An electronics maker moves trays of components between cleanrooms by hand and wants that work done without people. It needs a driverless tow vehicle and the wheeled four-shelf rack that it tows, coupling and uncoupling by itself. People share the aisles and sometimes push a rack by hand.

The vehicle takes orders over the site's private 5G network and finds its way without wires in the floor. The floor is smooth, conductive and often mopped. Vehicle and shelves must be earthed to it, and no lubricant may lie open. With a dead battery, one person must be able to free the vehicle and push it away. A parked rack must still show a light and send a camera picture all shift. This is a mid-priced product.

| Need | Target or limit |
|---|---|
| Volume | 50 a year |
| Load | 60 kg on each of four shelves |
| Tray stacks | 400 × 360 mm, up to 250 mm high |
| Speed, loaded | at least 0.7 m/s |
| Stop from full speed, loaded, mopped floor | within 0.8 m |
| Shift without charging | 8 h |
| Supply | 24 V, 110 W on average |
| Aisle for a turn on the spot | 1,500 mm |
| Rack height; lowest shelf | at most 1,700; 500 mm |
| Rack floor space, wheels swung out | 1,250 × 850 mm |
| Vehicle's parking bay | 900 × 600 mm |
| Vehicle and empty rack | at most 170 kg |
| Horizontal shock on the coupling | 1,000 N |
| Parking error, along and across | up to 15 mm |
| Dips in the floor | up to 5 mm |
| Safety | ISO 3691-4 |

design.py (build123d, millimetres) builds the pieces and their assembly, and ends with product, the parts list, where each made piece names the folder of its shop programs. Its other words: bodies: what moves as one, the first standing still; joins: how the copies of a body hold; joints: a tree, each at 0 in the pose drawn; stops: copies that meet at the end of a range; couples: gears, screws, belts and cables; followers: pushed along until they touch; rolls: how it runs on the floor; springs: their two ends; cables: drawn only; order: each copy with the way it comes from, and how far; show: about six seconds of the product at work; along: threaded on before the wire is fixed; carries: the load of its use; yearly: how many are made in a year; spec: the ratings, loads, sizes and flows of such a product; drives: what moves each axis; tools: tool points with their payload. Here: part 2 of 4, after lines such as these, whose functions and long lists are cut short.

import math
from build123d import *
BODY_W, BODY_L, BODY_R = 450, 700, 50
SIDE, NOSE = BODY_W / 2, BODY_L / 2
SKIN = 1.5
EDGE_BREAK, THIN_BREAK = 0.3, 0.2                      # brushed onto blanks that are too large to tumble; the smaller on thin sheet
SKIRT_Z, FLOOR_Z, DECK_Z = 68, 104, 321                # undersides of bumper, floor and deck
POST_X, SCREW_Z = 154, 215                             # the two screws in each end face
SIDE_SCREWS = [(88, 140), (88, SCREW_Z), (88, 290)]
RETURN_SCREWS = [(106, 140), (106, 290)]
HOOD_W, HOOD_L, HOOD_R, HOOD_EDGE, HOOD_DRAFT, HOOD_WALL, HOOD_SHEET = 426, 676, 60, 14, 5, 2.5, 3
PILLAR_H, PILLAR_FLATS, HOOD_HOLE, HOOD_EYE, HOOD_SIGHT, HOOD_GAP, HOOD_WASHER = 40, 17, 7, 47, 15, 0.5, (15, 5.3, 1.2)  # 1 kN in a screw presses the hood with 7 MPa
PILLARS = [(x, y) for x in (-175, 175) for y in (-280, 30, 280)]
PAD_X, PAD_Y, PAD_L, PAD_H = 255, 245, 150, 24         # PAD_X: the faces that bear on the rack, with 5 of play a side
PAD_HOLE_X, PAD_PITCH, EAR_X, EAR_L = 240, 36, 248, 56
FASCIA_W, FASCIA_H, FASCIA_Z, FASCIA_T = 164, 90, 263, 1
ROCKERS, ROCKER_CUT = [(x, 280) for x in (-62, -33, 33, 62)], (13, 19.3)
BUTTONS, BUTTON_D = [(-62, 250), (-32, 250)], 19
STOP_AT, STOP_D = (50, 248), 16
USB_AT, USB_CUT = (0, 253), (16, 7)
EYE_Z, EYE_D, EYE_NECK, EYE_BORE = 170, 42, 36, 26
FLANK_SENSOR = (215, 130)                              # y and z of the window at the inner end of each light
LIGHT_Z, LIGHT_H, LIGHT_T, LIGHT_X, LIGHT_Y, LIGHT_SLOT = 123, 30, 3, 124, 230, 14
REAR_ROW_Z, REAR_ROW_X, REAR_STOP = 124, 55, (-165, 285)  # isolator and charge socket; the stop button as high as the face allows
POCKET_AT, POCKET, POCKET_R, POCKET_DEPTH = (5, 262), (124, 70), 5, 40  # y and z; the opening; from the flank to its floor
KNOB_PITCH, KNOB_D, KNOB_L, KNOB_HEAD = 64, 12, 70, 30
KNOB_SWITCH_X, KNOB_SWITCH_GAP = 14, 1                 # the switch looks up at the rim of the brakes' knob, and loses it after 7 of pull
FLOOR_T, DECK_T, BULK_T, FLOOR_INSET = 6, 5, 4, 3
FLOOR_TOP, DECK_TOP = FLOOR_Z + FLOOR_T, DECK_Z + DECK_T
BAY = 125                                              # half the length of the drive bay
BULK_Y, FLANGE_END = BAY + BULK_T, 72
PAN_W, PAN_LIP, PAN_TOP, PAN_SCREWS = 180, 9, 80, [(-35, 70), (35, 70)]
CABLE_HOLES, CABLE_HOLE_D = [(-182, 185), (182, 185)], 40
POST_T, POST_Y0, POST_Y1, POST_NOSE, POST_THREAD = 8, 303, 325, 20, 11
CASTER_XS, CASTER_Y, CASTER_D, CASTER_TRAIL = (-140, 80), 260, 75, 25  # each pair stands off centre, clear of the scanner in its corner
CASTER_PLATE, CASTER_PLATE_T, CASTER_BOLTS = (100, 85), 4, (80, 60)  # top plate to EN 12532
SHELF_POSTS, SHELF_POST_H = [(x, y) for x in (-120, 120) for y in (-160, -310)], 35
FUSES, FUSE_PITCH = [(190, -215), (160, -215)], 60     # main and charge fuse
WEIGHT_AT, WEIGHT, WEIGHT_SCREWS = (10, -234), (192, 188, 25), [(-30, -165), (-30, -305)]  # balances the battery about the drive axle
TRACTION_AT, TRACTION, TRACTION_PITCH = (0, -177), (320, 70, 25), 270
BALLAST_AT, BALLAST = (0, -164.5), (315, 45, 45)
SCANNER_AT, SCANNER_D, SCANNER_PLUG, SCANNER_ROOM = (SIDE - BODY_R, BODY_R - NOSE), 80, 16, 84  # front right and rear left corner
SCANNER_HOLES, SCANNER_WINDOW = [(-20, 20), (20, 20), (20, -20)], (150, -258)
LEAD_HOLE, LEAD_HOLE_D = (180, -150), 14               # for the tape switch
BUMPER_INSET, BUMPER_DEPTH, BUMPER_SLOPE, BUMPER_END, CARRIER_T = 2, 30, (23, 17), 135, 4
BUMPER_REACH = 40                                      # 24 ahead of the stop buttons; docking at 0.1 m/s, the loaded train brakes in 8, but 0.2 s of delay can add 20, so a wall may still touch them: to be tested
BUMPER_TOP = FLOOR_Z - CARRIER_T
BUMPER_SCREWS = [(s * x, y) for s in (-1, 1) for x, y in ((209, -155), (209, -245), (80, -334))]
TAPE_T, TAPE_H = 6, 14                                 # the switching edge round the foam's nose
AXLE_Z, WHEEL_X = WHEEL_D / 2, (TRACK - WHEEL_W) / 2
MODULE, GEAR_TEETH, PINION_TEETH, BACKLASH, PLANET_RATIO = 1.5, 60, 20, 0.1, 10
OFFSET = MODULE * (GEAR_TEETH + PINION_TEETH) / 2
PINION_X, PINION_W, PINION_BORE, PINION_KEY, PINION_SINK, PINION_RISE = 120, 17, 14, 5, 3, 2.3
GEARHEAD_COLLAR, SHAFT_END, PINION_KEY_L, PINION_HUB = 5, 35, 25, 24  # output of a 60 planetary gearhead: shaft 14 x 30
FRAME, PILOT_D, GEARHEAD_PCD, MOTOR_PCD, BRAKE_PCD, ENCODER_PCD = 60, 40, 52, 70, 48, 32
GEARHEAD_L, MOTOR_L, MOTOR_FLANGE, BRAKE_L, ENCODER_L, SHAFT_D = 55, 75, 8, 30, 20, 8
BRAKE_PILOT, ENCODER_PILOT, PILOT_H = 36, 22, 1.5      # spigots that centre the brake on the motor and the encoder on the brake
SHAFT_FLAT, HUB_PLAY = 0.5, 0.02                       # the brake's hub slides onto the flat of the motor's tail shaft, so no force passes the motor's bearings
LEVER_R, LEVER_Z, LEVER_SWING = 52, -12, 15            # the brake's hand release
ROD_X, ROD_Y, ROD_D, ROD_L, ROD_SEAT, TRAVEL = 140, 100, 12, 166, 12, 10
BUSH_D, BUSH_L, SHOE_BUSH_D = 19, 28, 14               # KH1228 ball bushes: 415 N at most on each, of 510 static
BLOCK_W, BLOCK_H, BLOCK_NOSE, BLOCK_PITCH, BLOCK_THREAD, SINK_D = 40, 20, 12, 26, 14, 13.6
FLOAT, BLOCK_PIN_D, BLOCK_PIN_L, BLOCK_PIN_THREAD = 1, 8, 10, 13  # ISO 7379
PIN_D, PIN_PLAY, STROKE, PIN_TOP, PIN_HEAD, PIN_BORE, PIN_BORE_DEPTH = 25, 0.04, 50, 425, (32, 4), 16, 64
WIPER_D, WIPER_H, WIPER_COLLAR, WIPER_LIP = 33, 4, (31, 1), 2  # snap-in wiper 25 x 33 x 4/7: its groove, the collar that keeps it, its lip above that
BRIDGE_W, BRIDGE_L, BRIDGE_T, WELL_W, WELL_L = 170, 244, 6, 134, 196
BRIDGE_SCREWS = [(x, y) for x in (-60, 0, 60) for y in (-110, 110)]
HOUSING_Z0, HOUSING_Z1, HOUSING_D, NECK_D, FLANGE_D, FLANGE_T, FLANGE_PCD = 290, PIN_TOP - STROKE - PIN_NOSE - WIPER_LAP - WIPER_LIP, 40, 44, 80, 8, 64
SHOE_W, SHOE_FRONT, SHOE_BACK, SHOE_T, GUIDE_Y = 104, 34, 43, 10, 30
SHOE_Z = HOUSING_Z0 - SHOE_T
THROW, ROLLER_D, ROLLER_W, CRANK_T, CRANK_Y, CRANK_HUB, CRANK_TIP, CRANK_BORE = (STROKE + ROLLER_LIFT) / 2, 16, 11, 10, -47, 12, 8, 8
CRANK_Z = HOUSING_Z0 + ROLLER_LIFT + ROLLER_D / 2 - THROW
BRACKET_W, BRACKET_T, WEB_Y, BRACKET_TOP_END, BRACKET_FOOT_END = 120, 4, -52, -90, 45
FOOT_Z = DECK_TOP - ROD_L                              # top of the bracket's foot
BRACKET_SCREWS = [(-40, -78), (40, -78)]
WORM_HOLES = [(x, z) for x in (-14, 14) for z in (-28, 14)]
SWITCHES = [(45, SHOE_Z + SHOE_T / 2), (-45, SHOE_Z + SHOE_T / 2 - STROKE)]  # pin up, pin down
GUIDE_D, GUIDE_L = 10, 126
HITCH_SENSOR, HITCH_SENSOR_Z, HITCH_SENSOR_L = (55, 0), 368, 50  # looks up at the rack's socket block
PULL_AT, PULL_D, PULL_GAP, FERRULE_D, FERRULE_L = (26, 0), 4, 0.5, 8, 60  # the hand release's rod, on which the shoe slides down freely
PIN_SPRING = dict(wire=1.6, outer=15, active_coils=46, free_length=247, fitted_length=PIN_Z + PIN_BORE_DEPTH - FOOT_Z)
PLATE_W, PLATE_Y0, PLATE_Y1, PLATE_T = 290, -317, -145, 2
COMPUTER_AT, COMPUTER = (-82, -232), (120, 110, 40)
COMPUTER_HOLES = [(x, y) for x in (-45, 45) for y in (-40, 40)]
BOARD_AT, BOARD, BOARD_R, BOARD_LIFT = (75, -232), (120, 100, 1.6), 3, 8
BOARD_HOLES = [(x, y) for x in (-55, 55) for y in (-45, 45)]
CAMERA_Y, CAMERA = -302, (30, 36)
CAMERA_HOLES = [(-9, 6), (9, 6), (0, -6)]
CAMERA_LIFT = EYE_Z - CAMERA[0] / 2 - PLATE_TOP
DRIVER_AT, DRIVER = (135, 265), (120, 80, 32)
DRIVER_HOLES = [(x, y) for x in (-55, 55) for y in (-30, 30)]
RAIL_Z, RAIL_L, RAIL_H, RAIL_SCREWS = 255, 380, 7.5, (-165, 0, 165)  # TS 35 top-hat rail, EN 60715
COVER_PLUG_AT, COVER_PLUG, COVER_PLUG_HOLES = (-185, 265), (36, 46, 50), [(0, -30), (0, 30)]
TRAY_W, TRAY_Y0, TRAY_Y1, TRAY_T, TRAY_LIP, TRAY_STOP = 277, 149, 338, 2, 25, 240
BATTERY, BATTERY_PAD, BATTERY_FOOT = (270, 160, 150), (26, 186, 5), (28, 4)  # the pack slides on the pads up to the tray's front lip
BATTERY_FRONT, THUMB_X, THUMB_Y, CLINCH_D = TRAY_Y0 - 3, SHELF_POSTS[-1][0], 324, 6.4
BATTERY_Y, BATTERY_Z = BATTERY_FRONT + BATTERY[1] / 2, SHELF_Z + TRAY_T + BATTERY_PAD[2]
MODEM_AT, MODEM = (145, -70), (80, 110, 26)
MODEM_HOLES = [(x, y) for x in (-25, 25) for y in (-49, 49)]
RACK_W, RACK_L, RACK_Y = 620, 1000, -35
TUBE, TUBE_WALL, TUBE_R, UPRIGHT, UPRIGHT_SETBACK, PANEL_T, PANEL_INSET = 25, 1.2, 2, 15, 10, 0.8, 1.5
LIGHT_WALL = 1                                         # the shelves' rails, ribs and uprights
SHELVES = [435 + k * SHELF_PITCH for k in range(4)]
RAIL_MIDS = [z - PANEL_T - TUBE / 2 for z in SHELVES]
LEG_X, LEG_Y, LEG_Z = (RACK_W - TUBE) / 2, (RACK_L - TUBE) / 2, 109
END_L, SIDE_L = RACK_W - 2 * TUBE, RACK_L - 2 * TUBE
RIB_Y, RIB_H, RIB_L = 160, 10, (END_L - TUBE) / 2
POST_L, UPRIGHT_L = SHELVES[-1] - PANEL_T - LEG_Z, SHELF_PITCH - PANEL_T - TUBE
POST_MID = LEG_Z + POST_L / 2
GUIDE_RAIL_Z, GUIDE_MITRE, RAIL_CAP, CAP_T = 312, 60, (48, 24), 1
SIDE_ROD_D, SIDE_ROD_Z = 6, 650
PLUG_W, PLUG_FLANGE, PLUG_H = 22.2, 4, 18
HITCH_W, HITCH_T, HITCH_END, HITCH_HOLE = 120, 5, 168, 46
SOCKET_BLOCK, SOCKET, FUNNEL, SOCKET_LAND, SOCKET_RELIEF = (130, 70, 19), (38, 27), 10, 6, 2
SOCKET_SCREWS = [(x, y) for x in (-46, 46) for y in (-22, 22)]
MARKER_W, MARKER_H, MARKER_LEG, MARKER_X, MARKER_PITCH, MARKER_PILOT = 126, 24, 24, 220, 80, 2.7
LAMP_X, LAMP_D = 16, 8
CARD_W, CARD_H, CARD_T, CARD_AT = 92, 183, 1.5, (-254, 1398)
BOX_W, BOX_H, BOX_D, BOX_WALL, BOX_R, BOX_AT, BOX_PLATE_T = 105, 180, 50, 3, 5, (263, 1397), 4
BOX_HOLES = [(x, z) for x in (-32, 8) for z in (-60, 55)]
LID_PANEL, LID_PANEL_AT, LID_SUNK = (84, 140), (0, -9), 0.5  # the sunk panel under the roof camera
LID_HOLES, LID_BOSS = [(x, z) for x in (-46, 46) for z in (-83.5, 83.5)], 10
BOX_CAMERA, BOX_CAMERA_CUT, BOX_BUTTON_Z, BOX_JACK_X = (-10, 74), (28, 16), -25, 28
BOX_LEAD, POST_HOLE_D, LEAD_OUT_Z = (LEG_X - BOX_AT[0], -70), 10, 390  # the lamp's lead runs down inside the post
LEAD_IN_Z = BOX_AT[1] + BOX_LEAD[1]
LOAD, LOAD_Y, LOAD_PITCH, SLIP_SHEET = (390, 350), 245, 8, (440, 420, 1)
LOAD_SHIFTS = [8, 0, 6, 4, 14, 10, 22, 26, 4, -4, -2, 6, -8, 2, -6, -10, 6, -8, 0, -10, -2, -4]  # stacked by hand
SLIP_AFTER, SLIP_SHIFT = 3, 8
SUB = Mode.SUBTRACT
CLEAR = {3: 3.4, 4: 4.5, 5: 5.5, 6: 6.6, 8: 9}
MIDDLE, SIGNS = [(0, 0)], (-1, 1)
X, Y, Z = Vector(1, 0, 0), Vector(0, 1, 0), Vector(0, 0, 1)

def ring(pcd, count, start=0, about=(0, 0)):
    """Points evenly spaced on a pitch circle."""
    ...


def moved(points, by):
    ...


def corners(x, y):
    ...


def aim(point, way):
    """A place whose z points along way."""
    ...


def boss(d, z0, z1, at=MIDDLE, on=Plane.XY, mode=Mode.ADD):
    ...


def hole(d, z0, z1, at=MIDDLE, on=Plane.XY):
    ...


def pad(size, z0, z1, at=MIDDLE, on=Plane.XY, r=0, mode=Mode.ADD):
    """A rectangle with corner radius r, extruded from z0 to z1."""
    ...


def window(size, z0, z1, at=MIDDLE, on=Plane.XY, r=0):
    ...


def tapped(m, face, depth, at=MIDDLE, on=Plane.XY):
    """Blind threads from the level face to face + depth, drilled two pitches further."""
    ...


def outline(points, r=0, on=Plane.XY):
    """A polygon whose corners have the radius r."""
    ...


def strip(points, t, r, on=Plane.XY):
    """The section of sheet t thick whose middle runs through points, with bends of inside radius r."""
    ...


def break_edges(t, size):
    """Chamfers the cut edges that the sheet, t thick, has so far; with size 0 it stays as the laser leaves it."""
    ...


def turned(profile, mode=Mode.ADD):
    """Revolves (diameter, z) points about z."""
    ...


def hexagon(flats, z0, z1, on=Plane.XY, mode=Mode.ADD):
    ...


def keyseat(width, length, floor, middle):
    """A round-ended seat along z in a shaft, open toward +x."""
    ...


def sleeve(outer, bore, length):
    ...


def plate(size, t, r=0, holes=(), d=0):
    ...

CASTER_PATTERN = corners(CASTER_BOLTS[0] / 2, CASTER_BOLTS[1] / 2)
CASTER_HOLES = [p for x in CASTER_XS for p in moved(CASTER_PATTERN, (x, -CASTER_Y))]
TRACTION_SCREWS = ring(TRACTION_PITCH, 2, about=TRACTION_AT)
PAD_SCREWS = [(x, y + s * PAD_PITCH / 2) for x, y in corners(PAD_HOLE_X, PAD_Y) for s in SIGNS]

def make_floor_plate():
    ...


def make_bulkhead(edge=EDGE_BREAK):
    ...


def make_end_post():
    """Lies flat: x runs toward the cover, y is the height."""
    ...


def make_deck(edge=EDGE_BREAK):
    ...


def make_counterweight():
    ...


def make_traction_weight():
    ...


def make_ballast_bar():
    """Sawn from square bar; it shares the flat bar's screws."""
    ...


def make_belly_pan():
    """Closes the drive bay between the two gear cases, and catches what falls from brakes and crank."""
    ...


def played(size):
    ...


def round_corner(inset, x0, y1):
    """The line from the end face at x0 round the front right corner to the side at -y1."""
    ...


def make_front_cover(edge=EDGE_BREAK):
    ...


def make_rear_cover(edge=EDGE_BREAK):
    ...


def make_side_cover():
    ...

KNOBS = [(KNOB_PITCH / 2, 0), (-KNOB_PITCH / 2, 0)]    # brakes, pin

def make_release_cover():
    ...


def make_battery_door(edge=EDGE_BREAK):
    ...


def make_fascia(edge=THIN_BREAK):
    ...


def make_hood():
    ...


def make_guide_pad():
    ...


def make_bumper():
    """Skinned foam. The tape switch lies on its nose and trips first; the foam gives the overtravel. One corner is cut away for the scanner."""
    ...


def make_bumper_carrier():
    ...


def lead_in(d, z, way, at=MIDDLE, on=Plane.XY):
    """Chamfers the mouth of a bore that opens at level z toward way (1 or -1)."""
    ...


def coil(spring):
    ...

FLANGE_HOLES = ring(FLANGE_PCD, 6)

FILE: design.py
def make_pin_bridge():
    with BuildPart() as part:
        pad((BRIDGE_W, BRIDGE_L), 0, BRIDGE_T, r=10)
        hole(HOUSING_D + 0.4, 0, BRIDGE_T)
        hole(6, 0, BRIDGE_T, FLANGE_HOLES)
        hole(CLEAR[5], 0, BRIDGE_T, BRIDGE_SCREWS)
        hole(CLEAR[4], 0, BRIDGE_T, BRACKET_SCREWS)
        hole(12.3, 0, BRIDGE_T, [HITCH_SENSOR])
        with Locations((0, GUIDE_Y, BRIDGE_T)):
            CounterSinkHole(CLEAR[6] / 2, SINK_D / 2, BRIDGE_T, 90)
    return part.part


def make_pin_bracket():
    top, foot, web = DECK_TOP - BRACKET_T / 2, FOOT_Z - BRACKET_T / 2, (-WEB_Y - BRACKET_T, -WEB_Y + BRACKET_T)
    with BuildPart() as part:
        extrude(strip([(BRACKET_TOP_END, top), (WEB_Y, top), (WEB_Y, foot), (BRACKET_FOOT_END, foot)], BRACKET_T, BRACKET_T, Plane.YZ), BRACKET_W / 2, both=True)
        hole(4, DECK_TOP - BRACKET_T, DECK_TOP, BRACKET_SCREWS)
        hole(CLEAR[6], FOOT_Z - BRACKET_T, FOOT_Z, [(0, 0), (0, GUIDE_Y)])
        hole(FERRULE_D, FOOT_Z - BRACKET_T, FOOT_Z, [PULL_AT])
        hole(14.3, *web, [(0, CRANK_Z)], Plane.XZ)
        hole(CLEAR[4], *web, moved(WORM_HOLES, (0, CRANK_Z)), Plane.XZ)
        hole(12.3, *web, SWITCHES, Plane.XZ)
    return part.part


SHOE_OUTLINE = [(-SHOE_W / 2, -SHOE_FRONT), (SHOE_W / 2, -SHOE_FRONT), (SHOE_W / 2, -16), (14, SHOE_BACK), (-14, SHOE_BACK), (-SHOE_W / 2, -16)]


def make_pin_shoe():
    with BuildPart() as part:
        extrude(outline(SHOE_OUTLINE, 3), SHOE_T, dir=Z)
        hole(PIN_D, 0, SHOE_T)
        hole(SHOE_BUSH_D, 0, SHOE_T, [(0, GUIDE_Y)])
        hole(PULL_D + 1, 0, SHOE_T, [PULL_AT])
        lead_in(PIN_D, SHOE_T, 1)
        lead_in(SHOE_BUSH_D, SHOE_T, 1, [(0, GUIDE_Y)])
        hole(5, 0, SHOE_FRONT, [(0, SHOE_T / 2)], Plane.XZ)
    return part.part


def make_crank():
    """The roller's stud lies on +y."""
    with BuildPart() as part:
        extrude(outline([(-CRANK_HUB, -CRANK_HUB), (CRANK_HUB, -CRANK_HUB), (CRANK_TIP, THROW + CRANK_TIP), (-CRANK_TIP, THROW + CRANK_TIP)], 6), CRANK_T, dir=Z)
        hole(CRANK_BORE + 0.02, 0, CRANK_T)
        hole(6, 0, CRANK_T, [(0, THROW)])
        hole(4, 0, CRANK_HUB, [(0, CRANK_T / 2)], Plane.XZ)
    return part.part


GUIDE_THREAD = 14
GUIDE = [(0, 0), (GUIDE_D, 0), (GUIDE_D, GUIDE_L - 3), (GUIDE_D - 3, GUIDE_L), (0, GUIDE_L)]


def make_spring_guide():
    with BuildPart() as part:
        turned(GUIDE)
        tapped(6, 0, GUIDE_THREAD)
    return part.part


def make_pin_spring():
    return coil(PIN_SPRING)


# ================================================================ carriers of the electrics
def make_electronics_plate():
    with BuildPart() as part:
        pad((PLATE_W, PLATE_Y1 - PLATE_Y0), 0, PLATE_T, [(0, (PLATE_Y0 + PLATE_Y1) / 2)], r=5)
        hole(CLEAR[5], 0, PLATE_T, SHELF_POSTS)
        hole(CLEAR[4], 0, PLATE_T, moved(COMPUTER_HOLES, COMPUTER_AT))
        hole(4.2, 0, PLATE_T, moved(BOARD_HOLES, BOARD_AT))
        hole(CLEAR[3], 0, PLATE_T, moved(CAMERA_HOLES, (0, CAMERA_Y)))
    return part.part


def make_control_board():
    return plate(BOARD[:2], BOARD[2], BOARD_R, BOARD_HOLES, 3.2)


def make_camera_block():
    return plate((CAMERA[0], CAMERA[0] - 4), CAMERA_LIFT, 3, CAMERA_HOLES, CLEAR[3])


TRAY_SCREWS, THUMB_SCREWS = [(x, -y) for x, y in SHELF_POSTS], [(s * THUMB_X, THUMB_Y) for s in SIGNS]
PAD_SINKS, PAD_SINK_D = [(0, y) for x, y in TRAY_SCREWS if x > 0], 11.4


def make_battery_tray():
    x, y, z = (TRAY_W - TRAY_T) / 2, BATTERY_FRONT - TRAY_T / 2, TRAY_T / 2
    with BuildPart() as part:
        extrude(strip([(-x, TRAY_LIP), (-x, z), (x, z), (x, TRAY_LIP)], TRAY_T, TRAY_T, Plane.XZ.offset(-TRAY_Y0)), TRAY_Y1 - TRAY_Y0, dir=Y)
        extrude(strip([(y, TRAY_LIP), (y, z), (TRAY_Y1, z)], TRAY_T, TRAY_T, Plane.YZ), TRAY_STOP / 2, both=True)
        hole(CLEAR[5], 0, TRAY_T, TRAY_SCREWS)
        hole(CLINCH_D, 0, TRAY_T, THUMB_SCREWS)
    return part.part


def make_battery_pad():
    t = BATTERY_PAD[2]
    with BuildPart() as part:
        pad(BATTERY_PAD[:2], 0, t, [(0, (TRAY_Y0 + TRAY_Y1) / 2)], r=4)
        hole(CLEAR[5], 0, t, [(0, THUMB_Y)])
        with Locations(*[(x, y, t) for x, y in PAD_SINKS]):
            CounterSinkHole(CLEAR[5] / 2, PAD_SINK_D / 2, t, 90)
    return part.part


# ================================================================ rack: TIG welded, polished and passivated
def tube(length, size=(TUBE, TUBE), wall=TUBE_WALL):
    """Box tube along x, about its middle."""
    pad(size, -length / 2, length / 2, on=Plane.YZ, r=TUBE_R)
    window([v - 2 * wall for v in size], -length / 2, length / 2, on=Plane.YZ, r=TUBE_R - wall)


def sawn(length, size=(TUBE, TUBE), wall=LIGHT_WALL):
    with BuildPart() as part:
        tube(length, size, wall)
    return part.part


def make_rack_post():
    return sawn(POST_L, wall=TUBE_WALL)


def make_wired_post():
    """x runs down the post; the lead goes in at the front and comes out at the back."""
    with BuildPart() as part:
        tube(POST_L)
        hole(POST_HOLE_D, 0, TUBE, [(POST_MID - LEAD_IN_Z, 0)], Plane.XZ)
        hole(POST_HOLE_D, -TUBE, 0, [(POST_MID - LEAD_OUT_Z, 0)], Plane.XZ)
    return part.part


def make_cross_rail():
    return sawn(END_L)


def make_long_rail():
    return sawn(SIDE_L)


def make_rib():
    return sawn(RIB_L, (TUBE, RIB_H))


def make_upright():
    return sawn(UPRIGHT_L, (UPRIGHT, UPRIGHT))


MARKER_SCREWS = [(s * MARKER_X + x, 0) for s in SIGNS for x, _ in ring(MARKER_PITCH, 2)]


def make_lamp_rail():
    with BuildPart() as part:
        tube(END_L)
        hole(LAMP_D + 0.2, -TUBE, TUBE, [(LAMP_X, 0)], Plane.XZ)
        hole(MARKER_PILOT, -TUBE, 0, MARKER_SCREWS)
    return part.part


def make_guide_rail():
    """The mitres lead the vehicle's pads in; +y is the long side, which is welded to the legs."""
    lead = TUBE * math.tan(math.radians(GUIDE_MITRE))
    with BuildPart() as part:
        tube(RACK_L)
        for s in SIGNS:
            extrude(outline([(s * RACK_L / 2, TUBE / 2), (s * (RACK_L / 2 - lead), -TUBE / 2), (s * RACK_L / 2, -TUBE / 2)]), TUBE, both=True, mode=SUB)
    return part.part


def make_rail_cap():
    return plate(RAIL_CAP, CAP_T, 1.5)


def make_side_rod():
    with BuildPart() as part:
        boss(SIDE_ROD_D, -SIDE_L / 2, SIDE_L / 2, on=Plane.YZ)
    return part.part


PANEL = RACK_W - 2 * PANEL_INSET, RACK_L - 2 * PANEL_INSET


def make_shelf_panel(edge=THIN_BREAK):
    with BuildPart() as part:
        pad(PANEL, 0, PANEL_T)
        window((TUBE + 0.6, TUBE + 0.6), 0, PANEL_T, corners(LEG_X, LEG_Y))
        break_edges(PANEL_T, edge)
    return part.part


def make_top_panel(edge=THIN_BREAK):
    with BuildPart() as part:
        pad((RACK_W - 1, RACK_L - 1), 0, PANEL_T, r=TUBE_R)
        break_edges(PANEL_T, edge)
    return part.part


def make_caster_plug():
    with BuildPart() as part:
        pad((TUBE, TUBE), 0, PLUG_FLANGE, r=TUBE_R)
        pad((PLUG_W, PLUG_W), 0, PLUG_H, r=TUBE_R)
        hole(12, 0, PLUG_H)
    return part.part


def make_hitch_plate():
    with BuildPart() as part:
        pad((HITCH_W, 2 * HITCH_END), 0, HITCH_T, r=4)
        hole(HITCH_HOLE, 0, HITCH_T, [(0, -RACK_Y)])
        hole(6, 0, HITCH_T, moved(SOCKET_SCREWS, (0, -RACK_Y)))
    return part.part


def make_socket_block():
    """z = 0 is its underside. The pin pulls on the short land above the funnel."""
    t = SOCKET_BLOCK[2]
    with BuildPart() as part:
        pad(SOCKET_BLOCK[:2], 0, t, r=6)
        with BuildSketch():
            SlotOverall(*[v + 2 * FUNNEL for v in SOCKET])
        extrude(amount=FUNNEL, taper=45, mode=SUB)
        with BuildSketch():
            SlotOverall(*SOCKET)
        extrude(amount=t, mode=SUB)
        with BuildSketch(Plane.XY.offset(FUNNEL + SOCKET_LAND)):
            SlotOverall(*[v + 2 * SOCKET_RELIEF for v in SOCKET])
        extrude(amount=t, mode=SUB)
        with Locations(*[aim((x, y, 0), -Z) for x, y in SOCKET_SCREWS]):
            CounterSinkHole(CLEAR[6] / 2, SINK_D / 2, t, 90)
    return part.part


def make_marker_plate():
    """z = 0 lies under the rail, about the middle of its screws."""
    face = -TUBE / 2 + SKIN / 2
    with BuildPart() as part:
        extrude(strip([(face, -MARKER_H), (face, -SKIN / 2), (MARKER_LEG - TUBE / 2, -SKIN / 2)], SKIN, SKIN, Plane.YZ), MARKER_W / 2, both=True)
        fillet(part.edges().filter_by(Axis.Y).group_by(Axis.Z)[0], 3)
        hole(4, -SKIN, 0, ring(MARKER_PITCH, 2))
    return part.part


def make_card_plate():
    return plate((CARD_W, CARD_H), CARD_T, 3)


def make_box_bracket():
    with BuildPart() as part:
        pad((BOX_W - 15, BOX_H - 10), 0, BOX_PLATE_T, [(-5, 0)], r=4)
        window((30, 20), 0, BOX_PLATE_T, [(BOX_LEAD[0] + 5, BOX_LEAD[1])], r=4)
        hole(4, 0, BOX_PLATE_T, BOX_HOLES)
    return part.part


BOX_LEFT, BOX_BOTTOM = Plane.YZ.offset(-BOX_W / 2), Plane.XZ.offset(BOX_H / 2)


def make_radio_box():
    """Lies on its back; y is up on the rack."""
    with BuildPart() as part:
        pad((BOX_W, BOX_H), 0, BOX_D, r=BOX_R)
        window((BOX_W - 2 * BOX_WALL, BOX_H - 2 * BOX_WALL), BOX_WALL, BOX_D, r=BOX_R - BOX_WALL)
        pad((LID_BOSS, LID_BOSS), 0, BOX_D, LID_HOLES, r=3)
        hole(4, BOX_D - 8, BOX_D, LID_HOLES)
        hole(CLEAR[4], 0, BOX_WALL, BOX_HOLES)
        hole(BUTTON_D + 0.5, 0, BOX_WALL, [(BOX_BUTTON_Z, BOX_D / 2)], BOX_LEFT)
        hole(8.4, -BOX_WALL, 0, [(BOX_JACK_X, BOX_D / 2)], BOX_BOTTOM)
        hole(6, 0, BOX_WALL, [BOX_LEAD])
    return part.part


def make_box_lid():
    with BuildPart() as part:
        pad((BOX_W, BOX_H), 0, BOX_WALL, r=BOX_R)
        chamfer(part.edges().group_by(Axis.Z)[-1], 1)
        window(LID_PANEL, BOX_WALL - LID_SUNK, BOX_WALL, [LID_PANEL_AT], r=BOX_R)
        hole(CLEAR[3], 0, BOX_WALL, LID_HOLES)
        window(played(BOX_CAMERA_CUT), 0, BOX_WALL, [BOX_CAMERA])
    return part.part


# ================================================================ bought: fasteners and machine elements
def screw(name):
    """By its standard and size; the origin lies on the face that bears, the shank points to -z."""
    standard, size = name.split()
    d, length = (float(v) for v in size.lstrip("M").split("x"))
    head = {3: 5.5, 4: 7, 5: 8.5, 6: 10, 8: 13}.get(d) if standard == "ISO4762" else {6: 10.5, 8: 14}.get(d, 1.9 * d)
    crown = {"ISO4762": [(head, 0), (head, 0.9 * d), (head - 0.2 * d, d), (0, d)],
             "ISO7380": [(head, 0), (head, 0.1 * d), (0.8 * head, 0.35 * d), (0.45 * head, 0.55 * d), (0, 0.55 * d)],
             "TAPPING": [(head, 0), (head, 0.5 * d), (0.65 * head, 0.8 * d), (0, 0.8 * d)],
             "ISO10642": [(2.24 * d, 0), (0, 0)], "ISO4026": [(0, 0)]}[standard]
    neck, top = -0.62 * d if standard == "ISO10642" else 0, crown[-1][1]
    with BuildPart() as part:
        turned([(0, -length), (0.8 * d, -length), (d, 0.1 * d - length), (d, neck), *crown])
        hexagon({"ISO4762": 0.8, "ISO4026": 0.5}.get(standard, 0.6) * d, top - 0.4 * d, top, mode=SUB)
    return part.part


def nut(d, flats, height):
    with BuildPart() as part:
        hexagon(flats, 0, height)
        hole(d, 0, height)
    return part.part


def lock_nut(d, flats, body, height):
    with BuildPart() as part:
        hexagon(flats, 0, body)
        turned([(0, body), (0.94 * flats, body), (0.8 * flats, height), (0, height)])
        hole(d, 0, height)
    return part.part


def make_block_pin():
    """z = 0 is the shoulder's seat."""
    shoulder, top = BLOCK_PIN_D - 0.03, BLOCK_PIN_L + 5.5
    with BuildPart() as part:
        turned([(0, -11), (5, -11), (6, -10.5), (6, 0), (shoulder - 0.6, 0), (shoulder, 0.3), (shoulder, BLOCK_PIN_L), (13, BLOCK_PIN_L), (13, top), (0, top)])
        hexagon(4, top - 3, top, mode=SUB)
    return part.part


def make_thumb_screw():
    with BuildPart() as part:
        turned([(0, -16), (4, -16), (5, -15.5), (5, 0), (10, 0), (10, 7.5), (20, 7.5), (20, 11.5), (0, 11.5)])
    return part.part


def clinch_nut(m, shank, body):
    with BuildPart() as part:
        boss(body, 0, 2)
        boss(shank, -0.9, 0)
        hole(m, -0.9, 2)
    return part.part


def dowel(d, length):
    with BuildPart() as part:
        boss(d, 0, length)
        chamfer(part.edges().filter_by(GeomType.CIRCLE), 0.1 * d)
    return part.part


def key(width, length):
    """Its underside lies at x = 0, its length along z."""
    with BuildPart() as part:
        with BuildSketch(Plane.YZ):
            SlotOverall(length, width, rotation=90)
        extrude(amount=width)
    return part.part


def make_lid_insert():
    with BuildPart() as part:
        boss(4, -5, 0)
        hole(3, -5, 0)
    return part.part


def hex_pillar(flats, length, stud):
    with BuildPart() as part:
        hexagon(flats, 0, length)
        boss(5, -stud, 0)
        hole(5, length - 12, length)
    return part.part


def grommet(d, wall, bore):
    with BuildPart() as part:
        turned([(bore, -2), (d + 6, -2), (d + 6, 0), (d, 0), (d, wall), (d + 2, wall), (d - 2, wall + 2), (bore, wall + 2)])
    return part.part


# ================================================================ bought: drive units
def make_gearhead():
    with BuildPart() as part:
        boss(FRAME, -GEARHEAD_L, 0)
        pad((FRAME, FRAME), -GEARHEAD_L, 12 - GEARHEAD_L, r=4)
        boss(PILOT_D, 0, 3)
        hole(48, -41, -14)
        hole(17.06, -14, 3)
        hole(21.06, -GEARHEAD_L, -41)
        hole(50.04, -GEARHEAD_L, 3 - GEARHEAD_L)
        hole(5, -11, 0, ring(GEARHEAD_PCD, 4, 45))
        hole(4, -GEARHEAD_L, 12 - GEARHEAD_L, ring(MOTOR_PCD, 4, 45))
    return part.part


KEY_MIDDLE = (GEARHEAD_COLLAR + SHAFT_END) / 2


def make_planet_carrier():
    with BuildPart() as part:
        turned([(0, -28), (46, -28), (46, -14.1), (17, -14.1), (17, GEARHEAD_COLLAR), (PINION_BORE - 0.02, GEARHEAD_COLLAR), (PINION_BORE - 0.02, SHAFT_END), (0, SHAFT_END)])
        keyseat(PINION_KEY - 0.02, PINION_KEY_L, PINION_BORE / 2 - PINION_SINK, KEY_MIDDLE)
        hole(5, SHAFT_END - 13, SHAFT_END)
    return part.part


def make_sun_shaft():
    with BuildPart() as part:
        turned([(SHAFT_D, -51), (21, -51), (21, -40.9), (25, -40.9), (25, -35), (10, -35), (10, -28.1), (0, -28.1), (0, -36), (SHAFT_D, -36)])
    return part.part


def make_motor_stator():
    with BuildPart() as part:
        pad((FRAME, FRAME), -MOTOR_FLANGE, 0, r=4)
        boss(FRAME - 2, -MOTOR_L, 0)
        boss(50, 0, 2.5)
        boss(BRAKE_PILOT, -MOTOR_L - PILOT_H, -MOTOR_L)
        pad((22, 16), -68, -52, [(0, 30)], r=2)  # socket for phases and Hall sensors
        hole(31, 10 - MOTOR_L, -10)
        hole(SHAFT_D + 0.06, -MOTOR_L - PILOT_H, 2.5)
        hole(CLEAR[4], -MOTOR_FLANGE, 0, ring(MOTOR_PCD, 4, 45))
        hole(3, -MOTOR_L, 8 - MOTOR_L, ring(BRAKE_PCD, 3, 30))
    return part.part


def make_motor_rotor():
    tail = 3 - MOTOR_L - BRAKE_L - ENCODER_L
    with BuildPart() as part:
        boss(SHAFT_D, tail, 18)
        boss(30, 10.1 - MOTOR_L, -10.1)
        window((SHAFT_D, 2 * SHAFT_FLAT), tail, -MOTOR_L - PILOT_H, [(0, -SHAFT_D / 2)])
    return part.part


def make_brake():
    with BuildPart() as part:
        boss(56, -BRAKE_L, 0)
        boss(ENCODER_PILOT, -BRAKE_L - PILOT_H, -BRAKE_L)
        pad((12, 12), -21, -9, [(0, 30)], r=2)
        pad((LEVER_R, 3), LEVER_Z - 5, LEVER_Z + 5, [(LEVER_R / 2 + 5, 24)])  # stop for the release cable's sheath
        hole(4.2, -30, -20, [(LEVER_R, LEVER_Z)], Plane.XZ)
        window((8, 15), LEVER_Z - 1.6, LEVER_Z + 1.6, [(27.5, 3.9)])
        hole(BRAKE_PILOT + 0.02, -PILOT_H - 0.2, 0)
        lead_in(BRAKE_PILOT + 0.02, 0, 1)
        hole(16.2, -BRAKE_L - PILOT_H, 0)
        hole(42, -9.1, -4.9)
        hole(CLEAR[3], -BRAKE_L, 0, ring(BRAKE_PCD, 3, 30))
        hole(3, -BRAKE_L, 8 - BRAKE_L, ring(ENCODER_PCD, 2))
    return part.part


def make_brake_lever():
    """Turns a cam ring inside the brake, which lifts the armature off the disc."""
    with BuildPart() as part:
        pad((LEVER_R - 21, 7), LEVER_Z - 1.5, LEVER_Z + 1.5, [((LEVER_R + 31) / 2, 0)], r=1)
    return part.part


def rotor_disc(hub, d, z0, z1):
    with BuildPart() as part:
        boss(hub, -14, -2)
        boss(d, z0, z1)
        hole(SHAFT_D, -14, -2)
    return part.part


def make_brake_disc():
    """The flat in its bore carries the torque; along the shaft it floats between the brake's armature and plate."""
    with BuildPart() as part:
        add(rotor_disc(16, 40, -9, -5))
        hole(SHAFT_D + HUB_PLAY, -14, -2)
        pad((SHAFT_D, 2 * SHAFT_FLAT), -14, -2, [(0, -(SHAFT_D + HUB_PLAY) / 2)])
    return part.part


def make_encoder():
    with BuildPart() as part:
        boss(40, -ENCODER_L, 0)
        pad((16, 18), -15, -5, [(0, 24)], r=2)
        hole(12.2, 2 - ENCODER_L, 0)
        hole(ENCODER_PILOT + 0.02, -PILOT_H - 0.2, 0)
        lead_in(ENCODER_PILOT + 0.02, 0, 1)
        hole(26, -11, -8)
        hole(CLEAR[3], -ENCODER_L, 0, ring(ENCODER_PCD, 2))
    return part.part


def make_pin_motor():
    """Worm box with the motor hanging under it; z = 0 is the mounting face."""
    with BuildPart() as part:
        pad((40, 58), -30, 0, [(0, -7)], r=4)
        boss(31, 36, 93, [(0, -17)], Plane.XZ)
        boss(14, 0, 2)
        boss(22, -38, -30)  # angle sensor
        hole(CRANK_BORE + 0.06, -27, 2)
        hole(32, -22, -10)
        hole(4, -9, 0, WORM_HOLES)
    return part.part


def make_worm_wheel():
    with BuildPart() as part:
        boss(CRANK_BORE, -26, 16)
        boss(30, -21.9, -10.1)
        window((CRANK_BORE, 2 * SHAFT_FLAT), 4, 16, [(0, -CRANK_BORE / 2)])
    return part.part


def make_roller_stud():
    with BuildPart() as part:
        turned([(0, -CRANK_T), (6, -CRANK_T), (6, 0), (12, 0), (12, 0.9), (8, 0.9), (8, ROLLER_W + 1.1), (12, ROLLER_W + 1.1), (12, ROLLER_W + 2.5), (0, ROLLER_W + 2.5)])
        hexagon(4, ROLLER_W - 1, ROLLER_W + 2.5, mode=SUB)
    return part.part


def make_wiper():
    """Its foot snaps into the groove; the lip stands above the housing, so that liquid runs off."""
    neck, collar = WIPER_COLLAR[0] - 0.4, WIPER_H + WIPER_COLLAR[1]
    top, lip = collar + WIPER_LIP, PIN_D - 0.4
    with BuildPart() as part:
        turned([(PIN_D + 1, 0), (WIPER_D + 0.2, 0), (WIPER_D + 0.2, WIPER_H), (neck, WIPER_H), (neck, collar), (lip + 2, top), (lip, top), (lip, collar), (PIN_D + 1, WIPER_H)])
    return part.part


def barrel_sensor(length):
    with BuildPart() as part:
        boss(12, -length, 0)
        boss(10, -length - 8, -length)
    return part.part


# ================================================================ bought: hand releases
def make_release_guide():
    """z = 0 is the panel's face."""
    with BuildPart() as part:
        turned([(0, -KNOB_L), (10, -KNOB_L), (10, -14), (KNOB_D, -14), (KNOB_D, 0), (0, 0)])
        hexagon(17, 0, 3)
        hole(6.06, -KNOB_L, 3)
    return part.part


def make_release_knob():
    with BuildPart() as part:
        turned([(0, 8 - KNOB_L), (6, 8 - KNOB_L), (6, 3), (12, 3), (12, 12), (KNOB_HEAD, 13), (KNOB_HEAD, 20), (KNOB_HEAD - 2, 21), (0, 21)])
    return part.part


def make_pull_ferrule():
    """z = 0 lies under the bracket's foot."""
    with BuildPart() as part:
        turned([(0, 0), (FERRULE_D, 0), (FERRULE_D, 8), (6.5, 8), (6.5, FERRULE_L), (0, FERRULE_L)])
        hexagon(10, -5, 0)
        hole(PULL_D + 0.06, -5, FERRULE_L)
    return part.part


PULL_NUT_Z = SHOE_Z + SHOE_T + PULL_GAP
PULL_Z0, PULL_Z1 = FOOT_Z + STROKE - 5, PULL_NUT_Z + 7


def make_pull_rod():
    with BuildPart() as part:
        boss(PULL_D, PULL_Z0, PULL_Z1)
    return part.part


# ================================================================ bought: casters, standing on the floor under their swivel
def kingpin():
    boss(14, 83, 92)
    boss(20, 80, 83)


def make_caster_plate():
    with BuildPart() as part:
        pad(CASTER_PLATE, FLOOR_Z - CASTER_PLATE_T, FLOOR_Z, r=8)
        boss(56, 90, FLOOR_Z)
        kingpin()
        hole(CLEAR[8], FLOOR_Z - CASTER_PLATE_T, FLOOR_Z, CASTER_PATTERN)
    return part.part

def make_caster_stem():
    top = LEG_Z - PLUG_FLANGE
    with BuildPart() as part:
        boss(12, top, top + 15)
        hexagon(22, top - 6, top)
        turned([(0, 90), (40, 90), (40, 95), (30, top - 6), (0, top - 6)])
        kingpin()
    return part.part


CASTER_HOOD = [(-20, 88), (-36, 88), (-54, 77), (-54, 74.5), (-35, 85.5), (-20, 85.5)]  # slopes down over a rack castor's wheel


def caster_fork(gap, leg, crown, trail, hooded=False):
    axle = -trail, CASTER_D / 2
    with BuildPart() as part:
        for z in (gap / 2, -gap / 2 - leg):
            extrude(outline([(-3 - trail, 86), (20, 86), (18, 68), (7 - trail, 25), (-13 - trail, 28)], 7, Plane.YZ.offset(z)), leg, dir=X)
        pad((gap + 2 * leg, 46), 78, 87, [(0, -4)], r=2)
        boss(crown, 80, 89.95)
        if hooded:
            extrude(outline(CASTER_HOOD, on=Plane.YZ), gap / 2 + leg + 1.5, both=True)
        boss(8, -gap / 2 - leg, gap / 2 + leg, [axle], Plane.YZ)
        for z in (gap / 2 + leg, -gap / 2 - leg - 4):
            hexagon(13, z, z + 4, Plane((0, *axle), x_dir=Y, z_dir=X))
        hole(14.1, 78, 90)
        hole(21, 78, 83.05)
    return part.part


def caster_wheel(treads, width, hub, edge):
    """About x, with the origin on its axle."""
    with BuildPart() as part:
        for x in treads:
            boss(CASTER_D, x - width / 2, x + width / 2, on=Plane.YZ)
        fillet(part.edges().filter_by(GeomType.CIRCLE), edge)
        for x in (treads[0] - width / 2, treads[-1] + width / 2):
            hole(54, x - 3, x + 3, on=Plane.YZ)
        boss(20, -hub / 2, hub / 2, on=Plane.YZ)
        hole(8.1, -hub, hub, on=Plane.YZ)
    return part.part


# ================================================================ bought: panel parts; z = 0 is the panel's face
def make_rocker():
    with BuildPart() as part:
        pad((21, 15), 0, 2)
        pad((19, 12.7), -11, 0)
        pad((7.8, 4.8), -17.1, -11)
        extrude(outline([(-8.3, 2), (8.3, 2), (8.3, 5.1), (0, 3.1), (-8.3, 3.1)], on=Plane.XZ), 5, both=True)
    return part.part


def snap_in(cut, depth, wall):
    """A housing with a rim and a dark window, and a barb at each end that catches behind a wall."""
    with BuildPart() as part:
        pad((cut[0] + 4, cut[1] + 4), 0, 2, r=1.5)
        pad(cut, -depth, 0)
        window((cut[0] - 4, cut[1] - 4), 1, 2, r=1)
        for s in SIGNS:
            x = s * cut[0] / 2
            extrude(outline([(x, -wall), (x + s * 0.6, -wall), (x, -wall - 4)], on=Plane.XZ), cut[1] / 4, both=True)
    return part.part


def panel_button(thread, head):
    """head: the (diameter, height) points of what stands before the panel."""
    with BuildPart() as part:
        turned([(0, -34), (thread - 4, -34), (thread - 4, -24), (thread, -24), (thread, 0), *head])
    return part.part


LAMP_HEAD = [(23, 0), (23, 1.5), (20, 3), (17, 3), (17, 4), (0, 4.5)]
MUSHROOM = [(20, 0), (20, 3), (14, 3), (14, 7), (27, 7), (27, 11), (21, 14), (0, 15)]
KEY_HEAD = [(23, 0), (23, 3), (14, 4), (14, 12), (0, 12)]
SOCKET_HEAD = [(23, 0), (23, 2), (19, 2), (19, 9), (15, 9), (15, 1), (0, 1)]


def make_marker_lamp():
    with BuildPart() as part:
        turned([(0, -TUBE - 10), (LAMP_D, -TUBE - 10), (LAMP_D, 0), (22, 0), (22, 4), (0, 4)])
        with Locations((0, 0, 4)):
            Sphere(10, arc_size1=0, align=(Align.CENTER, Align.CENTER, Align.MIN))
    return part.part


def make_charge_jack():
    with BuildPart() as part:
        turned([(0, -13), (6.5, -13), (6.5, -8), (8, -8), (8, 0), (10, 0), (10, 2), (0, 2)])
        hole(5.6, -9, 2)
        boss(2, -9, 1)
    return part.part


def make_light_strip():
    t = 2.5
    with BuildPart() as part:
        extrude(strip(round_corner(SKIN + t / 2, LIGHT_X + 2, LIGHT_Y + 2), t, BODY_R - SKIN - t), LIGHT_SLOT / 2 + 3, both=True)
    return part.part


def make_tape_switch():
    x, y = SIDE - BUMPER_INSET + TAPE_T / 2, TAPE_T / 2 - NOSE - BUMPER_REACH
    with BuildPart() as part:
        extrude(strip([(-x, -BUMPER_END), (-x, y), (x, y), (x, -BUMPER_END)], TAPE_T, BODY_R - BUMPER_INSET, Plane.XY.offset(BUMPER_TOP)), TAPE_H, dir=-Z)
    return part.part


# ================================================================ bought: electrical units with their plugs
def fins(size, z0, z1, count):
    window((size[0] / count / 2, size[1]), z0, z1, [((k + 0.5 - count / 2) * size[0] / count, 0) for k in range(count)])


def eared(size, base, holes, d):
    """A case on a base plate that has ears for its screws."""
    pad(base, 0, 2, r=3)
    pad(size[:2], 0, size[2], r=2)
    hole(d, 0, 2, holes)


def make_motor_driver():
    with BuildPart() as part:
        eared((DRIVER[0] - 20, *DRIVER[1:]), DRIVER[:2], DRIVER_HOLES, CLEAR[4])
        pad((14, 12), DRIVER[2], DRIVER[2] + 8, [(x, y) for x in (-35, -10, 15, 40) for y in (-25, 25)], r=1)
    return part.part


def make_computer():
    with BuildPart() as part:
        pad(COMPUTER[:2], 0, COMPUTER[2], r=3)
        fins((COMPUTER[0] - 8, COMPUTER[1]), COMPUTER[2] - 8, COMPUTER[2], 14)
        pad((11, 12), COMPUTER[1] / 2, COMPUTER[1] / 2 + 5, [(x, 18) for x in range(-43, 48, 15)], Plane.XZ)
        hole(4, 0, 8, COMPUTER_HOLES)
    return part.part


def make_modem():
    with BuildPart() as part:
        eared((MODEM[0], MODEM[1] - 24, MODEM[2]), MODEM[:2], MODEM_HOLES, CLEAR[4])
        fins((MODEM[0] - 8, MODEM[1] - 24), MODEM[2] - 4, MODEM[2], 9)
    return part.part


def make_antenna():
    with BuildPart() as part:
        turned([(0, -12), (6, -12), (6, 0), (44, 0), (44, 16), (34, 24), (0, 24)])
    return part.part


def make_camera():
    """z = 0 is its foot; it looks toward -y."""
    side, length = CAMERA
    with BuildPart() as part:
        pad((side, side), -length / 2, length / 2, [(0, side / 2)], Plane.XZ, r=2)
        boss(EYE_BORE - 3, 0, NOSE + CAMERA_Y, [(0, side / 2)], Plane.XZ)
        hole(EYE_BORE - 7, NOSE + CAMERA_Y - 1, NOSE + CAMERA_Y, [(0, side / 2)], Plane.XZ)
        hole(3, 0, 8, CAMERA_HOLES)
    return part.part


def make_scanner():
    """Hangs from z = 0, centred by its socket in the floor plate; its beam leaves under the bumper."""
    with BuildPart() as part:
        turned([(0, 18), (SCANNER_PLUG - 1, 18), (SCANNER_PLUG, 17.5), (SCANNER_PLUG, 0), (SCANNER_D, 0), (SCANNER_D, -36), (66, -38), (58, -76), (52, -80), (0, -80)])
        hole(5, -8, 0, SCANNER_HOLES)
    return part.part


def make_battery():
    """Foot, handle and the one keyed socket for power, charge and CAN all face the door."""
    back, (foot, t) = BATTERY[1] / 2, BATTERY_FOOT
    with BuildPart() as part:
        pad(BATTERY[:2], 0, BATTERY[2], r=6)
        pad((BATTERY[0], 2 * foot), 0, t, [(0, back)], r=6)
        hole(CLEAR[5] + 1, 0, t, moved(THUMB_SCREWS, (0, -BATTERY_Y)))
        extrude(strip([(-55, back), (-55, back + 33), (55, back + 33), (55, back)], 8, 8, Plane.XY.offset(BATTERY[2] / 2)), 9, both=True)
        pad((24, 50), -back - 12, -back, [(-100, 120)], Plane.XZ, r=3)
    return part.part


def make_cover_plug():
    with BuildPart() as part:
        eared(COVER_PLUG, (COVER_PLUG[0], COVER_PLUG[1] + 28), COVER_PLUG_HOLES, CLEAR[4])
    return part.part


def fuse_holder():
    with BuildPart() as part:
        eared((26, FUSE_PITCH - 14, 30), (26, FUSE_PITCH + 14), ring(FUSE_PITCH, 2, 90), CLEAR[5])
    return part.part


def make_din_rail():
    half = [(13.5, 0), (13.5, RAIL_H - 1), (17.5, RAIL_H - 1), (17.5, RAIL_H), (12.5, RAIL_H), (12.5, 1)]
    with BuildPart() as part:
        extrude(outline(half + [(-y, z) for y, z in half[::-1]], on=Plane.YZ), RAIL_L / 2, both=True)
        hole(CLEAR[4], 0, 1, [(x, 0) for x in RAIL_SCREWS])
    return part.part


def din_unit(width, depth):
    """A stepped case with terminals on its shoulders, and two clips that catch behind the rail's flanges."""
    with BuildPart() as part:
        pad((width, 80), RAIL_H, RAIL_H + depth - 15)
        pad((width, 45), RAIL_H, RAIL_H + depth)
        for s in SIGNS:
            clip = [(17.5, RAIL_H), (17.5, RAIL_H - 1), (17, RAIL_H - 1), (17.5, 2), (19, 2), (19, RAIL_H)]
            extrude(outline([(s * y, z) for y, z in clip], on=Plane.YZ), width / 2, both=True)
    return part.part


def make_load_tray():
    with BuildPart() as part:
        pad((LOAD[0] - 24, LOAD[1] - 24), 0, LOAD_PITCH, r=8)
        pad(LOAD, LOAD_PITCH - 3, LOAD_PITCH, r=10)
        window((108, 145), 1, LOAD_PITCH, [(x, y) for x in (-118, 0, 118) for y in (-78, 78)])
    return part.part


# ================================================================ places
HALF_TURN, FLIP, OVER = Rot(0, 0, 180), Rot(180, 0, 0), Rot(0, 180, 0)
ENDS = [Location(), HALF_TURN]                         # front and rear; right and left
FORWARD, REARWARD, OUTWARD = Plane.XZ.location, HALF_TURN * Plane.XZ.location, Plane.YZ.location
DRIVES = [end * Pos(0, 0, AXLE_Z) * OUTWARD for end in ENDS]
MESH = Rot(0, 0, 180 / PINION_TEETH)
RODS = [(s * ROD_X, s * y) for s in (1, -1) for y in (-ROD_Y, ROD_Y)]
CASTERS, LEGS = [(s * x, -s * CASTER_Y) for x in CASTER_XS for s in (1, -1)], moved(corners(LEG_X, LEG_Y), (0, RACK_Y))
LIGHTS = [end * Pos(0, 0, LIGHT_Z) * hand for end in ENDS for hand in (Location(), OVER)]
CRANK = Pos(0, CRANK_Y, CRANK_Z) * REARWARD
WORM = Pos(0, WEB_Y - BRACKET_T / 2, CRANK_Z) * REARWARD
DRIVERS = [end * Pos(DRIVER_AT[0], -BAY, DRIVER_AT[1]) * REARWARD for end in ENDS[::-1]]
SCANNERS = [end * Pos(*SCANNER_AT, FLOOR_Z) for end in ENDS]
FLANKS = [end * Pos(s * SIDE, -FLANK_SENSOR[0], FLANK_SENSOR[1]) * way for end in ENDS for s, way in ((1, OUTWARD), (-1, HALF_TURN * OUTWARD))]
RECESS = OUTWARD * Pos(*POCKET_AT, SIDE - POCKET_DEPTH)
RELEASES = [RECESS * Pos(*knob, 0) for knob in KNOBS]
KNOB_SWITCH = RELEASES[0] * Pos(0, 0, KNOB_SWITCH_X) * Rot(-90, 0, 0)  # z runs up toward the knob, from its axis
COVER_SOCKET = HALF_TURN * Pos(COVER_PLUG_AT[0], -BULK_Y, COVER_PLUG_AT[1]) * FORWARD
RAIL = Pos(0, -BULK_Y, RAIL_Z) * FORWARD
RACK = Pos(0, RACK_Y, 0)
BRACKET = RACK * Pos(BOX_AT[0], -RACK_L / 2, BOX_AT[1]) * FORWARD
BOX = BRACKET * Pos(0, 0, BOX_PLATE_T)
BOX_BUTTON = BOX * Pos(-BOX_W / 2, BOX_BUTTON_Z, BOX_D / 2) * Rot(0, -90, 0)
BOX_JACK = BOX * Pos(BOX_JACK_X, -BOX_H / 2, BOX_D / 2) * Rot(90, 0, 0)
LAMP = RACK * Pos(LAMP_X, -RACK_L / 2, RAIL_MIDS[0]) * FORWARD
GUIDE_RAILS = [RACK * Pos(s * (LEG_X - TUBE), 0, GUIDE_RAIL_Z) * Rot(0, 0, -90 * s) for s in SIGNS]
MITRES = [hand * Pos(RACK_L / 2 - TUBE / 2 * math.tan(math.radians(GUIDE_MITRE)), 0, 0) * Rot(0, 0, -GUIDE_MITRE) * OUTWARD for hand in (Location(), OVER)]
POST_HOLES = [Pos(*LEGS[2], z) * way * Pos(0, 0, TUBE / 2) * FLIP for z, way in ((LEAD_IN_Z, FORWARD), (LEAD_OUT_Z, REARWARD))]
CROSS_RAILS = [(0, -RIB_Y), (0, RIB_Y), (0, LEG_Y)] + [(k, s * LEG_Y) for k in (1, 2, 3) for s in SIGNS]  # shelf, y
LONG_RAILS = [(k, s * LEG_X) for k in range(4) for s in SIGNS] + [(k, 0) for k in (1, 2, 3)]              # shelf, x
LOAD_ZS = [SHELVES[1] + k * LOAD_PITCH + SLIP_SHEET[2] * (k >= SLIP_AFTER) for k in range(len(LOAD_SHIFTS))]


def at(points, z, turn=Location()):
    return [Pos(x, y, z) * turn for x, y in points]


def each(frames, places):
    return [frame * place for frame in frames for place in places]


def on_drives(z, points=MIDDLE, turn=Location()):
    return each(DRIVES, at(points, z, turn))


def on_motors(z, points=MIDDLE, turn=Location()):
    return on_drives(z, moved(points, (OFFSET, 0)), turn)


def on_face(points, out=0, turn=Location()):
    """On the front cover's face, or so far before it."""
    return each([FORWARD], at(points, NOSE + out, turn))


def on_rear(points, out=0, turn=Location()):
    return each([HALF_TURN], on_face(points, out, turn))


def copies(places, shape):
    return [place * shape for place in places]


# Screws in the drives and the pin module are set with thread locker.
SCREWS = {
    "Cover screw": "ISO7380 M4x6", "Post screw": "ISO7380 M4x10", "Hood screw": "ISO7380 M5x12", "Pad screw": "ISO7380 M5x16",
    "Caster screw": "ISO4762 M8x25", "Bumper screw": "ISO7380 M4x10", "Block screw": "ISO4762 M6x16", "Rod screw": "ISO10642 M6x20",
    "Case screw": "ISO4762 M5x30", "Gearhead screw": "ISO4762 M5x20", "Motor screw": "ISO4762 M4x16", "Brake screw": "ISO4762 M3x35",
    "Encoder screw": "ISO4762 M3x25", "Pinion screw": "ISO7380 M5x12", "Wheel screw": "ISO4762 M8x20", "Bridge screw": "ISO4762 M5x12",
    "Housing screw": "ISO4762 M6x16", "Foot screw": "ISO4762 M6x16", "Worm screw": "ISO7380 M4x10", "Crank screw": "ISO4026 M4x8",
    "Shoe screw": "ISO4026 M5x16", "Shelf screw": "ISO7380 M5x8", "Unit screw": "ISO7380 M4x6", "Rail screw": "ISO7380 M4x6",
    "Board screw": "ISO7380 M3x8", "Camera screw": "ISO4762 M3x16", "Scanner screw": "ISO7380 M5x12", "Weight screw": "ISO4762 M6x30",
    "Fuse screw": "ISO7380 M5x8", "Marker screw": "TAPPING 3.5x9.5", "Lid screw": "ISO7380 M3x8", "Bracket screw": "ISO4762 M4x10",
    "Computer screw": "ISO7380 M4x8", "Box screw": "ISO7380 M4x8", "Pan screw": "ISO7380 M4x6", "Guard screw": "ISO7380 M4x8",
    "Tray screw": "ISO10642 M5x16", "Socket screw": "ISO10642 M6x25", "Traction screw": "ISO4762 M6x80", "Pocket screw": "ISO7380 M4x6",
}
DIN_UNITS = {  # place along the rail, width, depth
    "Terminal block": [(-120, 50, 55)], "Contactor": [(-70, 45, 85), (-20, 45, 85)], "Safety relay": [(30, 45, 105)],
    "Converter 12 V": [(72, 35, 65)], "Converter 5 V": [(104, 25, 65)], "Logic fuse": [(128, 18, 70)],
    "Brake relay": [(151, 22.5, 105)], "Precharge relay": [(-156, 18, 65)], "Precharge resistor": [(-176, 18, 65)],
}


def screws(name, places):
    return copies(places, screw(SCREWS[name]))


def on_rail(name):
    return [RAIL * Pos(x, 0, 0) * din_unit(width, depth) for x, width, depth in DIN_UNITS[name]]


if __name__ == "__main__":
    assembly = Compound(children=[
        # chassis
        *copies(each(ENDS, [Pos(0, 0, FLOOR_Z)]), make_floor_plate()),  # Floor plate
        *copies(ENDS, make_bulkhead()),  # Bulkhead
        *copies(each(ENDS[::-1], at([(s * POST_X - POST_T / 2, 0) for s in SIGNS], 0, OUTWARD)), make_end_post()),  # End post
        Pos(0, 0, DECK_Z) * make_deck(),  # Deck-1
        *copies(each(ENDS, each([FORWARD], at(CABLE_HOLES, BULK_Y, FLIP))), grommet(CABLE_HOLE_D, BULK_T, 32)),  # Grommet
        *copies(each(ENDS, at([LEAD_HOLE], FLOOR_Z)), grommet(LEAD_HOLE_D, FLOOR_T, 6)),  # Floor grommet
        *copies(at(CASTERS, 0), make_caster_plate()),  # Caster plate
        *copies(at(CASTERS, 0), caster_fork(50, 4, 56, CASTER_TRAIL)),  # Caster fork
        *copies(at(moved(CASTERS, (0, -CASTER_TRAIL)), CASTER_D / 2), caster_wheel((-13, 13), 22, 49.6, 5)),  # Caster wheel
        *screws("Caster screw", each(ENDS, at(CASTER_HOLES, FLOOR_Z - CASTER_PLATE_T, FLIP))),  # Caster screw
        *copies(each(ENDS, at(CASTER_HOLES, FLOOR_TOP)), lock_nut(8, 13, 6.8, 9.2)),  # Caster nut
        Pos(0, 0, FLOOR_TOP) * make_counterweight(),  # Counterweight-1
        *screws("Weight screw", at(WEIGHT_SCREWS, FLOOR_TOP + WEIGHT[2])),  # Weight screw
        *copies(each(ENDS, [Pos(0, 0, FLOOR_Z - TRACTION[2])]), make_traction_weight()),  # Traction weight
        *copies(each(ENDS, [Pos(0, 0, FLOOR_Z - TRACTION[2] - BALLAST[2])]), make_ballast_bar()),  # Ballast bar
        *screws("Traction screw", each(ENDS, at(TRACTION_SCREWS, FLOOR_Z - TRACTION[2] - BALLAST[2], FLIP))),  # Traction screw
        Location() * make_belly_pan(),  # Belly pan-1
        *screws("Pan screw", each(ENDS, each([FORWARD], at(PAN_SCREWS, BULK_Y + SKIN)))),  # Pan screw
        *copies(ENDS, make_bumper_carrier()),  # Bumper carrier
        *copies(ENDS, make_bumper()),  # Bumper
        *copies(ENDS, make_tape_switch()),  # Tape switch
        *screws("Bumper screw", each(ENDS, at(BUMPER_SCREWS, FLOOR_TOP))),  # Bumper screw
        # covers
        Location() * make_front_cover(),  # Front cover-1
        HALF_TURN * make_rear_cover(),  # Rear cover-1
        Pos(SIDE - SKIN, 0, 0) * OUTWARD * make_release_cover(),  # Release cover-1
        HALF_TURN * Pos(SIDE - SKIN, 0, 0) * OUTWARD * make_side_cover(),  # Side cover-1
        *copies(on_rear(MIDDLE), make_battery_door()),  # Battery door
        *screws("Cover screw", each(ENDS, each([OUTWARD], at([(s * y, z) for s in SIGNS for y, z in SIDE_SCREWS + RETURN_SCREWS], SIDE)))),  # Cover screw
        *screws("Post screw", on_face([(s * POST_X, SCREW_Z) for s in SIGNS]) + on_rear([(s * POST_X, SCREW_Z) for s in SIGNS], SKIN)),  # Post screw
        *copies(at(PILLARS, DECK_TOP), hex_pillar(PILLAR_FLATS, PILLAR_H, 6)),  # Hood pillar
        Pos(0, 0, DECK_TOP) * make_hood(),  # Hood-1
        *copies(at(PILLARS, DECK_TOP + PILLAR_H + HOOD_WALL), sleeve(*HOOD_WASHER)),  # Hood washer
        *screws("Hood screw", at(PILLARS, DECK_TOP + PILLAR_H + HOOD_WALL + HOOD_WASHER[2])),  # Hood screw
        *copies(each(ENDS, at([(PAD_HOLE_X, s * PAD_Y) for s in SIGNS], DECK_Z - PAD_H)), make_guide_pad()),  # Guide pad
        *screws("Pad screw", at(PAD_SCREWS, DECK_TOP)),  # Pad screw
        # what the end covers carry
        *copies(on_face(MIDDLE), make_fascia()),  # Fascia
        *copies(on_face(ROCKERS, FASCIA_T, Rot(0, 0, 90)), make_rocker()),  # Rocker
        *copies(on_face(BUTTONS[:1], FASCIA_T), panel_button(BUTTON_D, LAMP_HEAD)),  # Green button
        *copies(on_face(BUTTONS[1:], FASCIA_T), panel_button(BUTTON_D, LAMP_HEAD)),  # Red button
        BOX_BUTTON * panel_button(BUTTON_D, LAMP_HEAD),  # Box button-1
        *copies(on_face([STOP_AT], FASCIA_T) + on_rear([REAR_STOP]), panel_button(STOP_D, MUSHROOM)),  # Stop button
        *copies(on_rear([(-REAR_ROW_X, REAR_ROW_Z)]), panel_button(BUTTON_D, KEY_HEAD)),  # Isolator
        *copies(on_rear([(REAR_ROW_X, REAR_ROW_Z)]), panel_button(BUTTON_D, SOCKET_HEAD)),  # Charge socket
        *copies(on_face(BUTTONS, -SKIN, FLIP) + on_rear([(s * REAR_ROW_X, REAR_ROW_Z) for s in (1, -1)], -SKIN, FLIP) + [BOX_BUTTON * Pos(0, 0, -BOX_WALL) * FLIP], nut(BUTTON_D, 22, 3)),  # Button nut
        *copies(on_face([STOP_AT], -SKIN, FLIP) + on_rear([REAR_STOP], -SKIN, FLIP * Rot(0, 0, 90)), nut(STOP_D, 19, 3)),  # Stop nut
        *copies(on_face([USB_AT], FASCIA_T), snap_in(USB_CUT, 22, SKIN + FASCIA_T)),  # USB socket
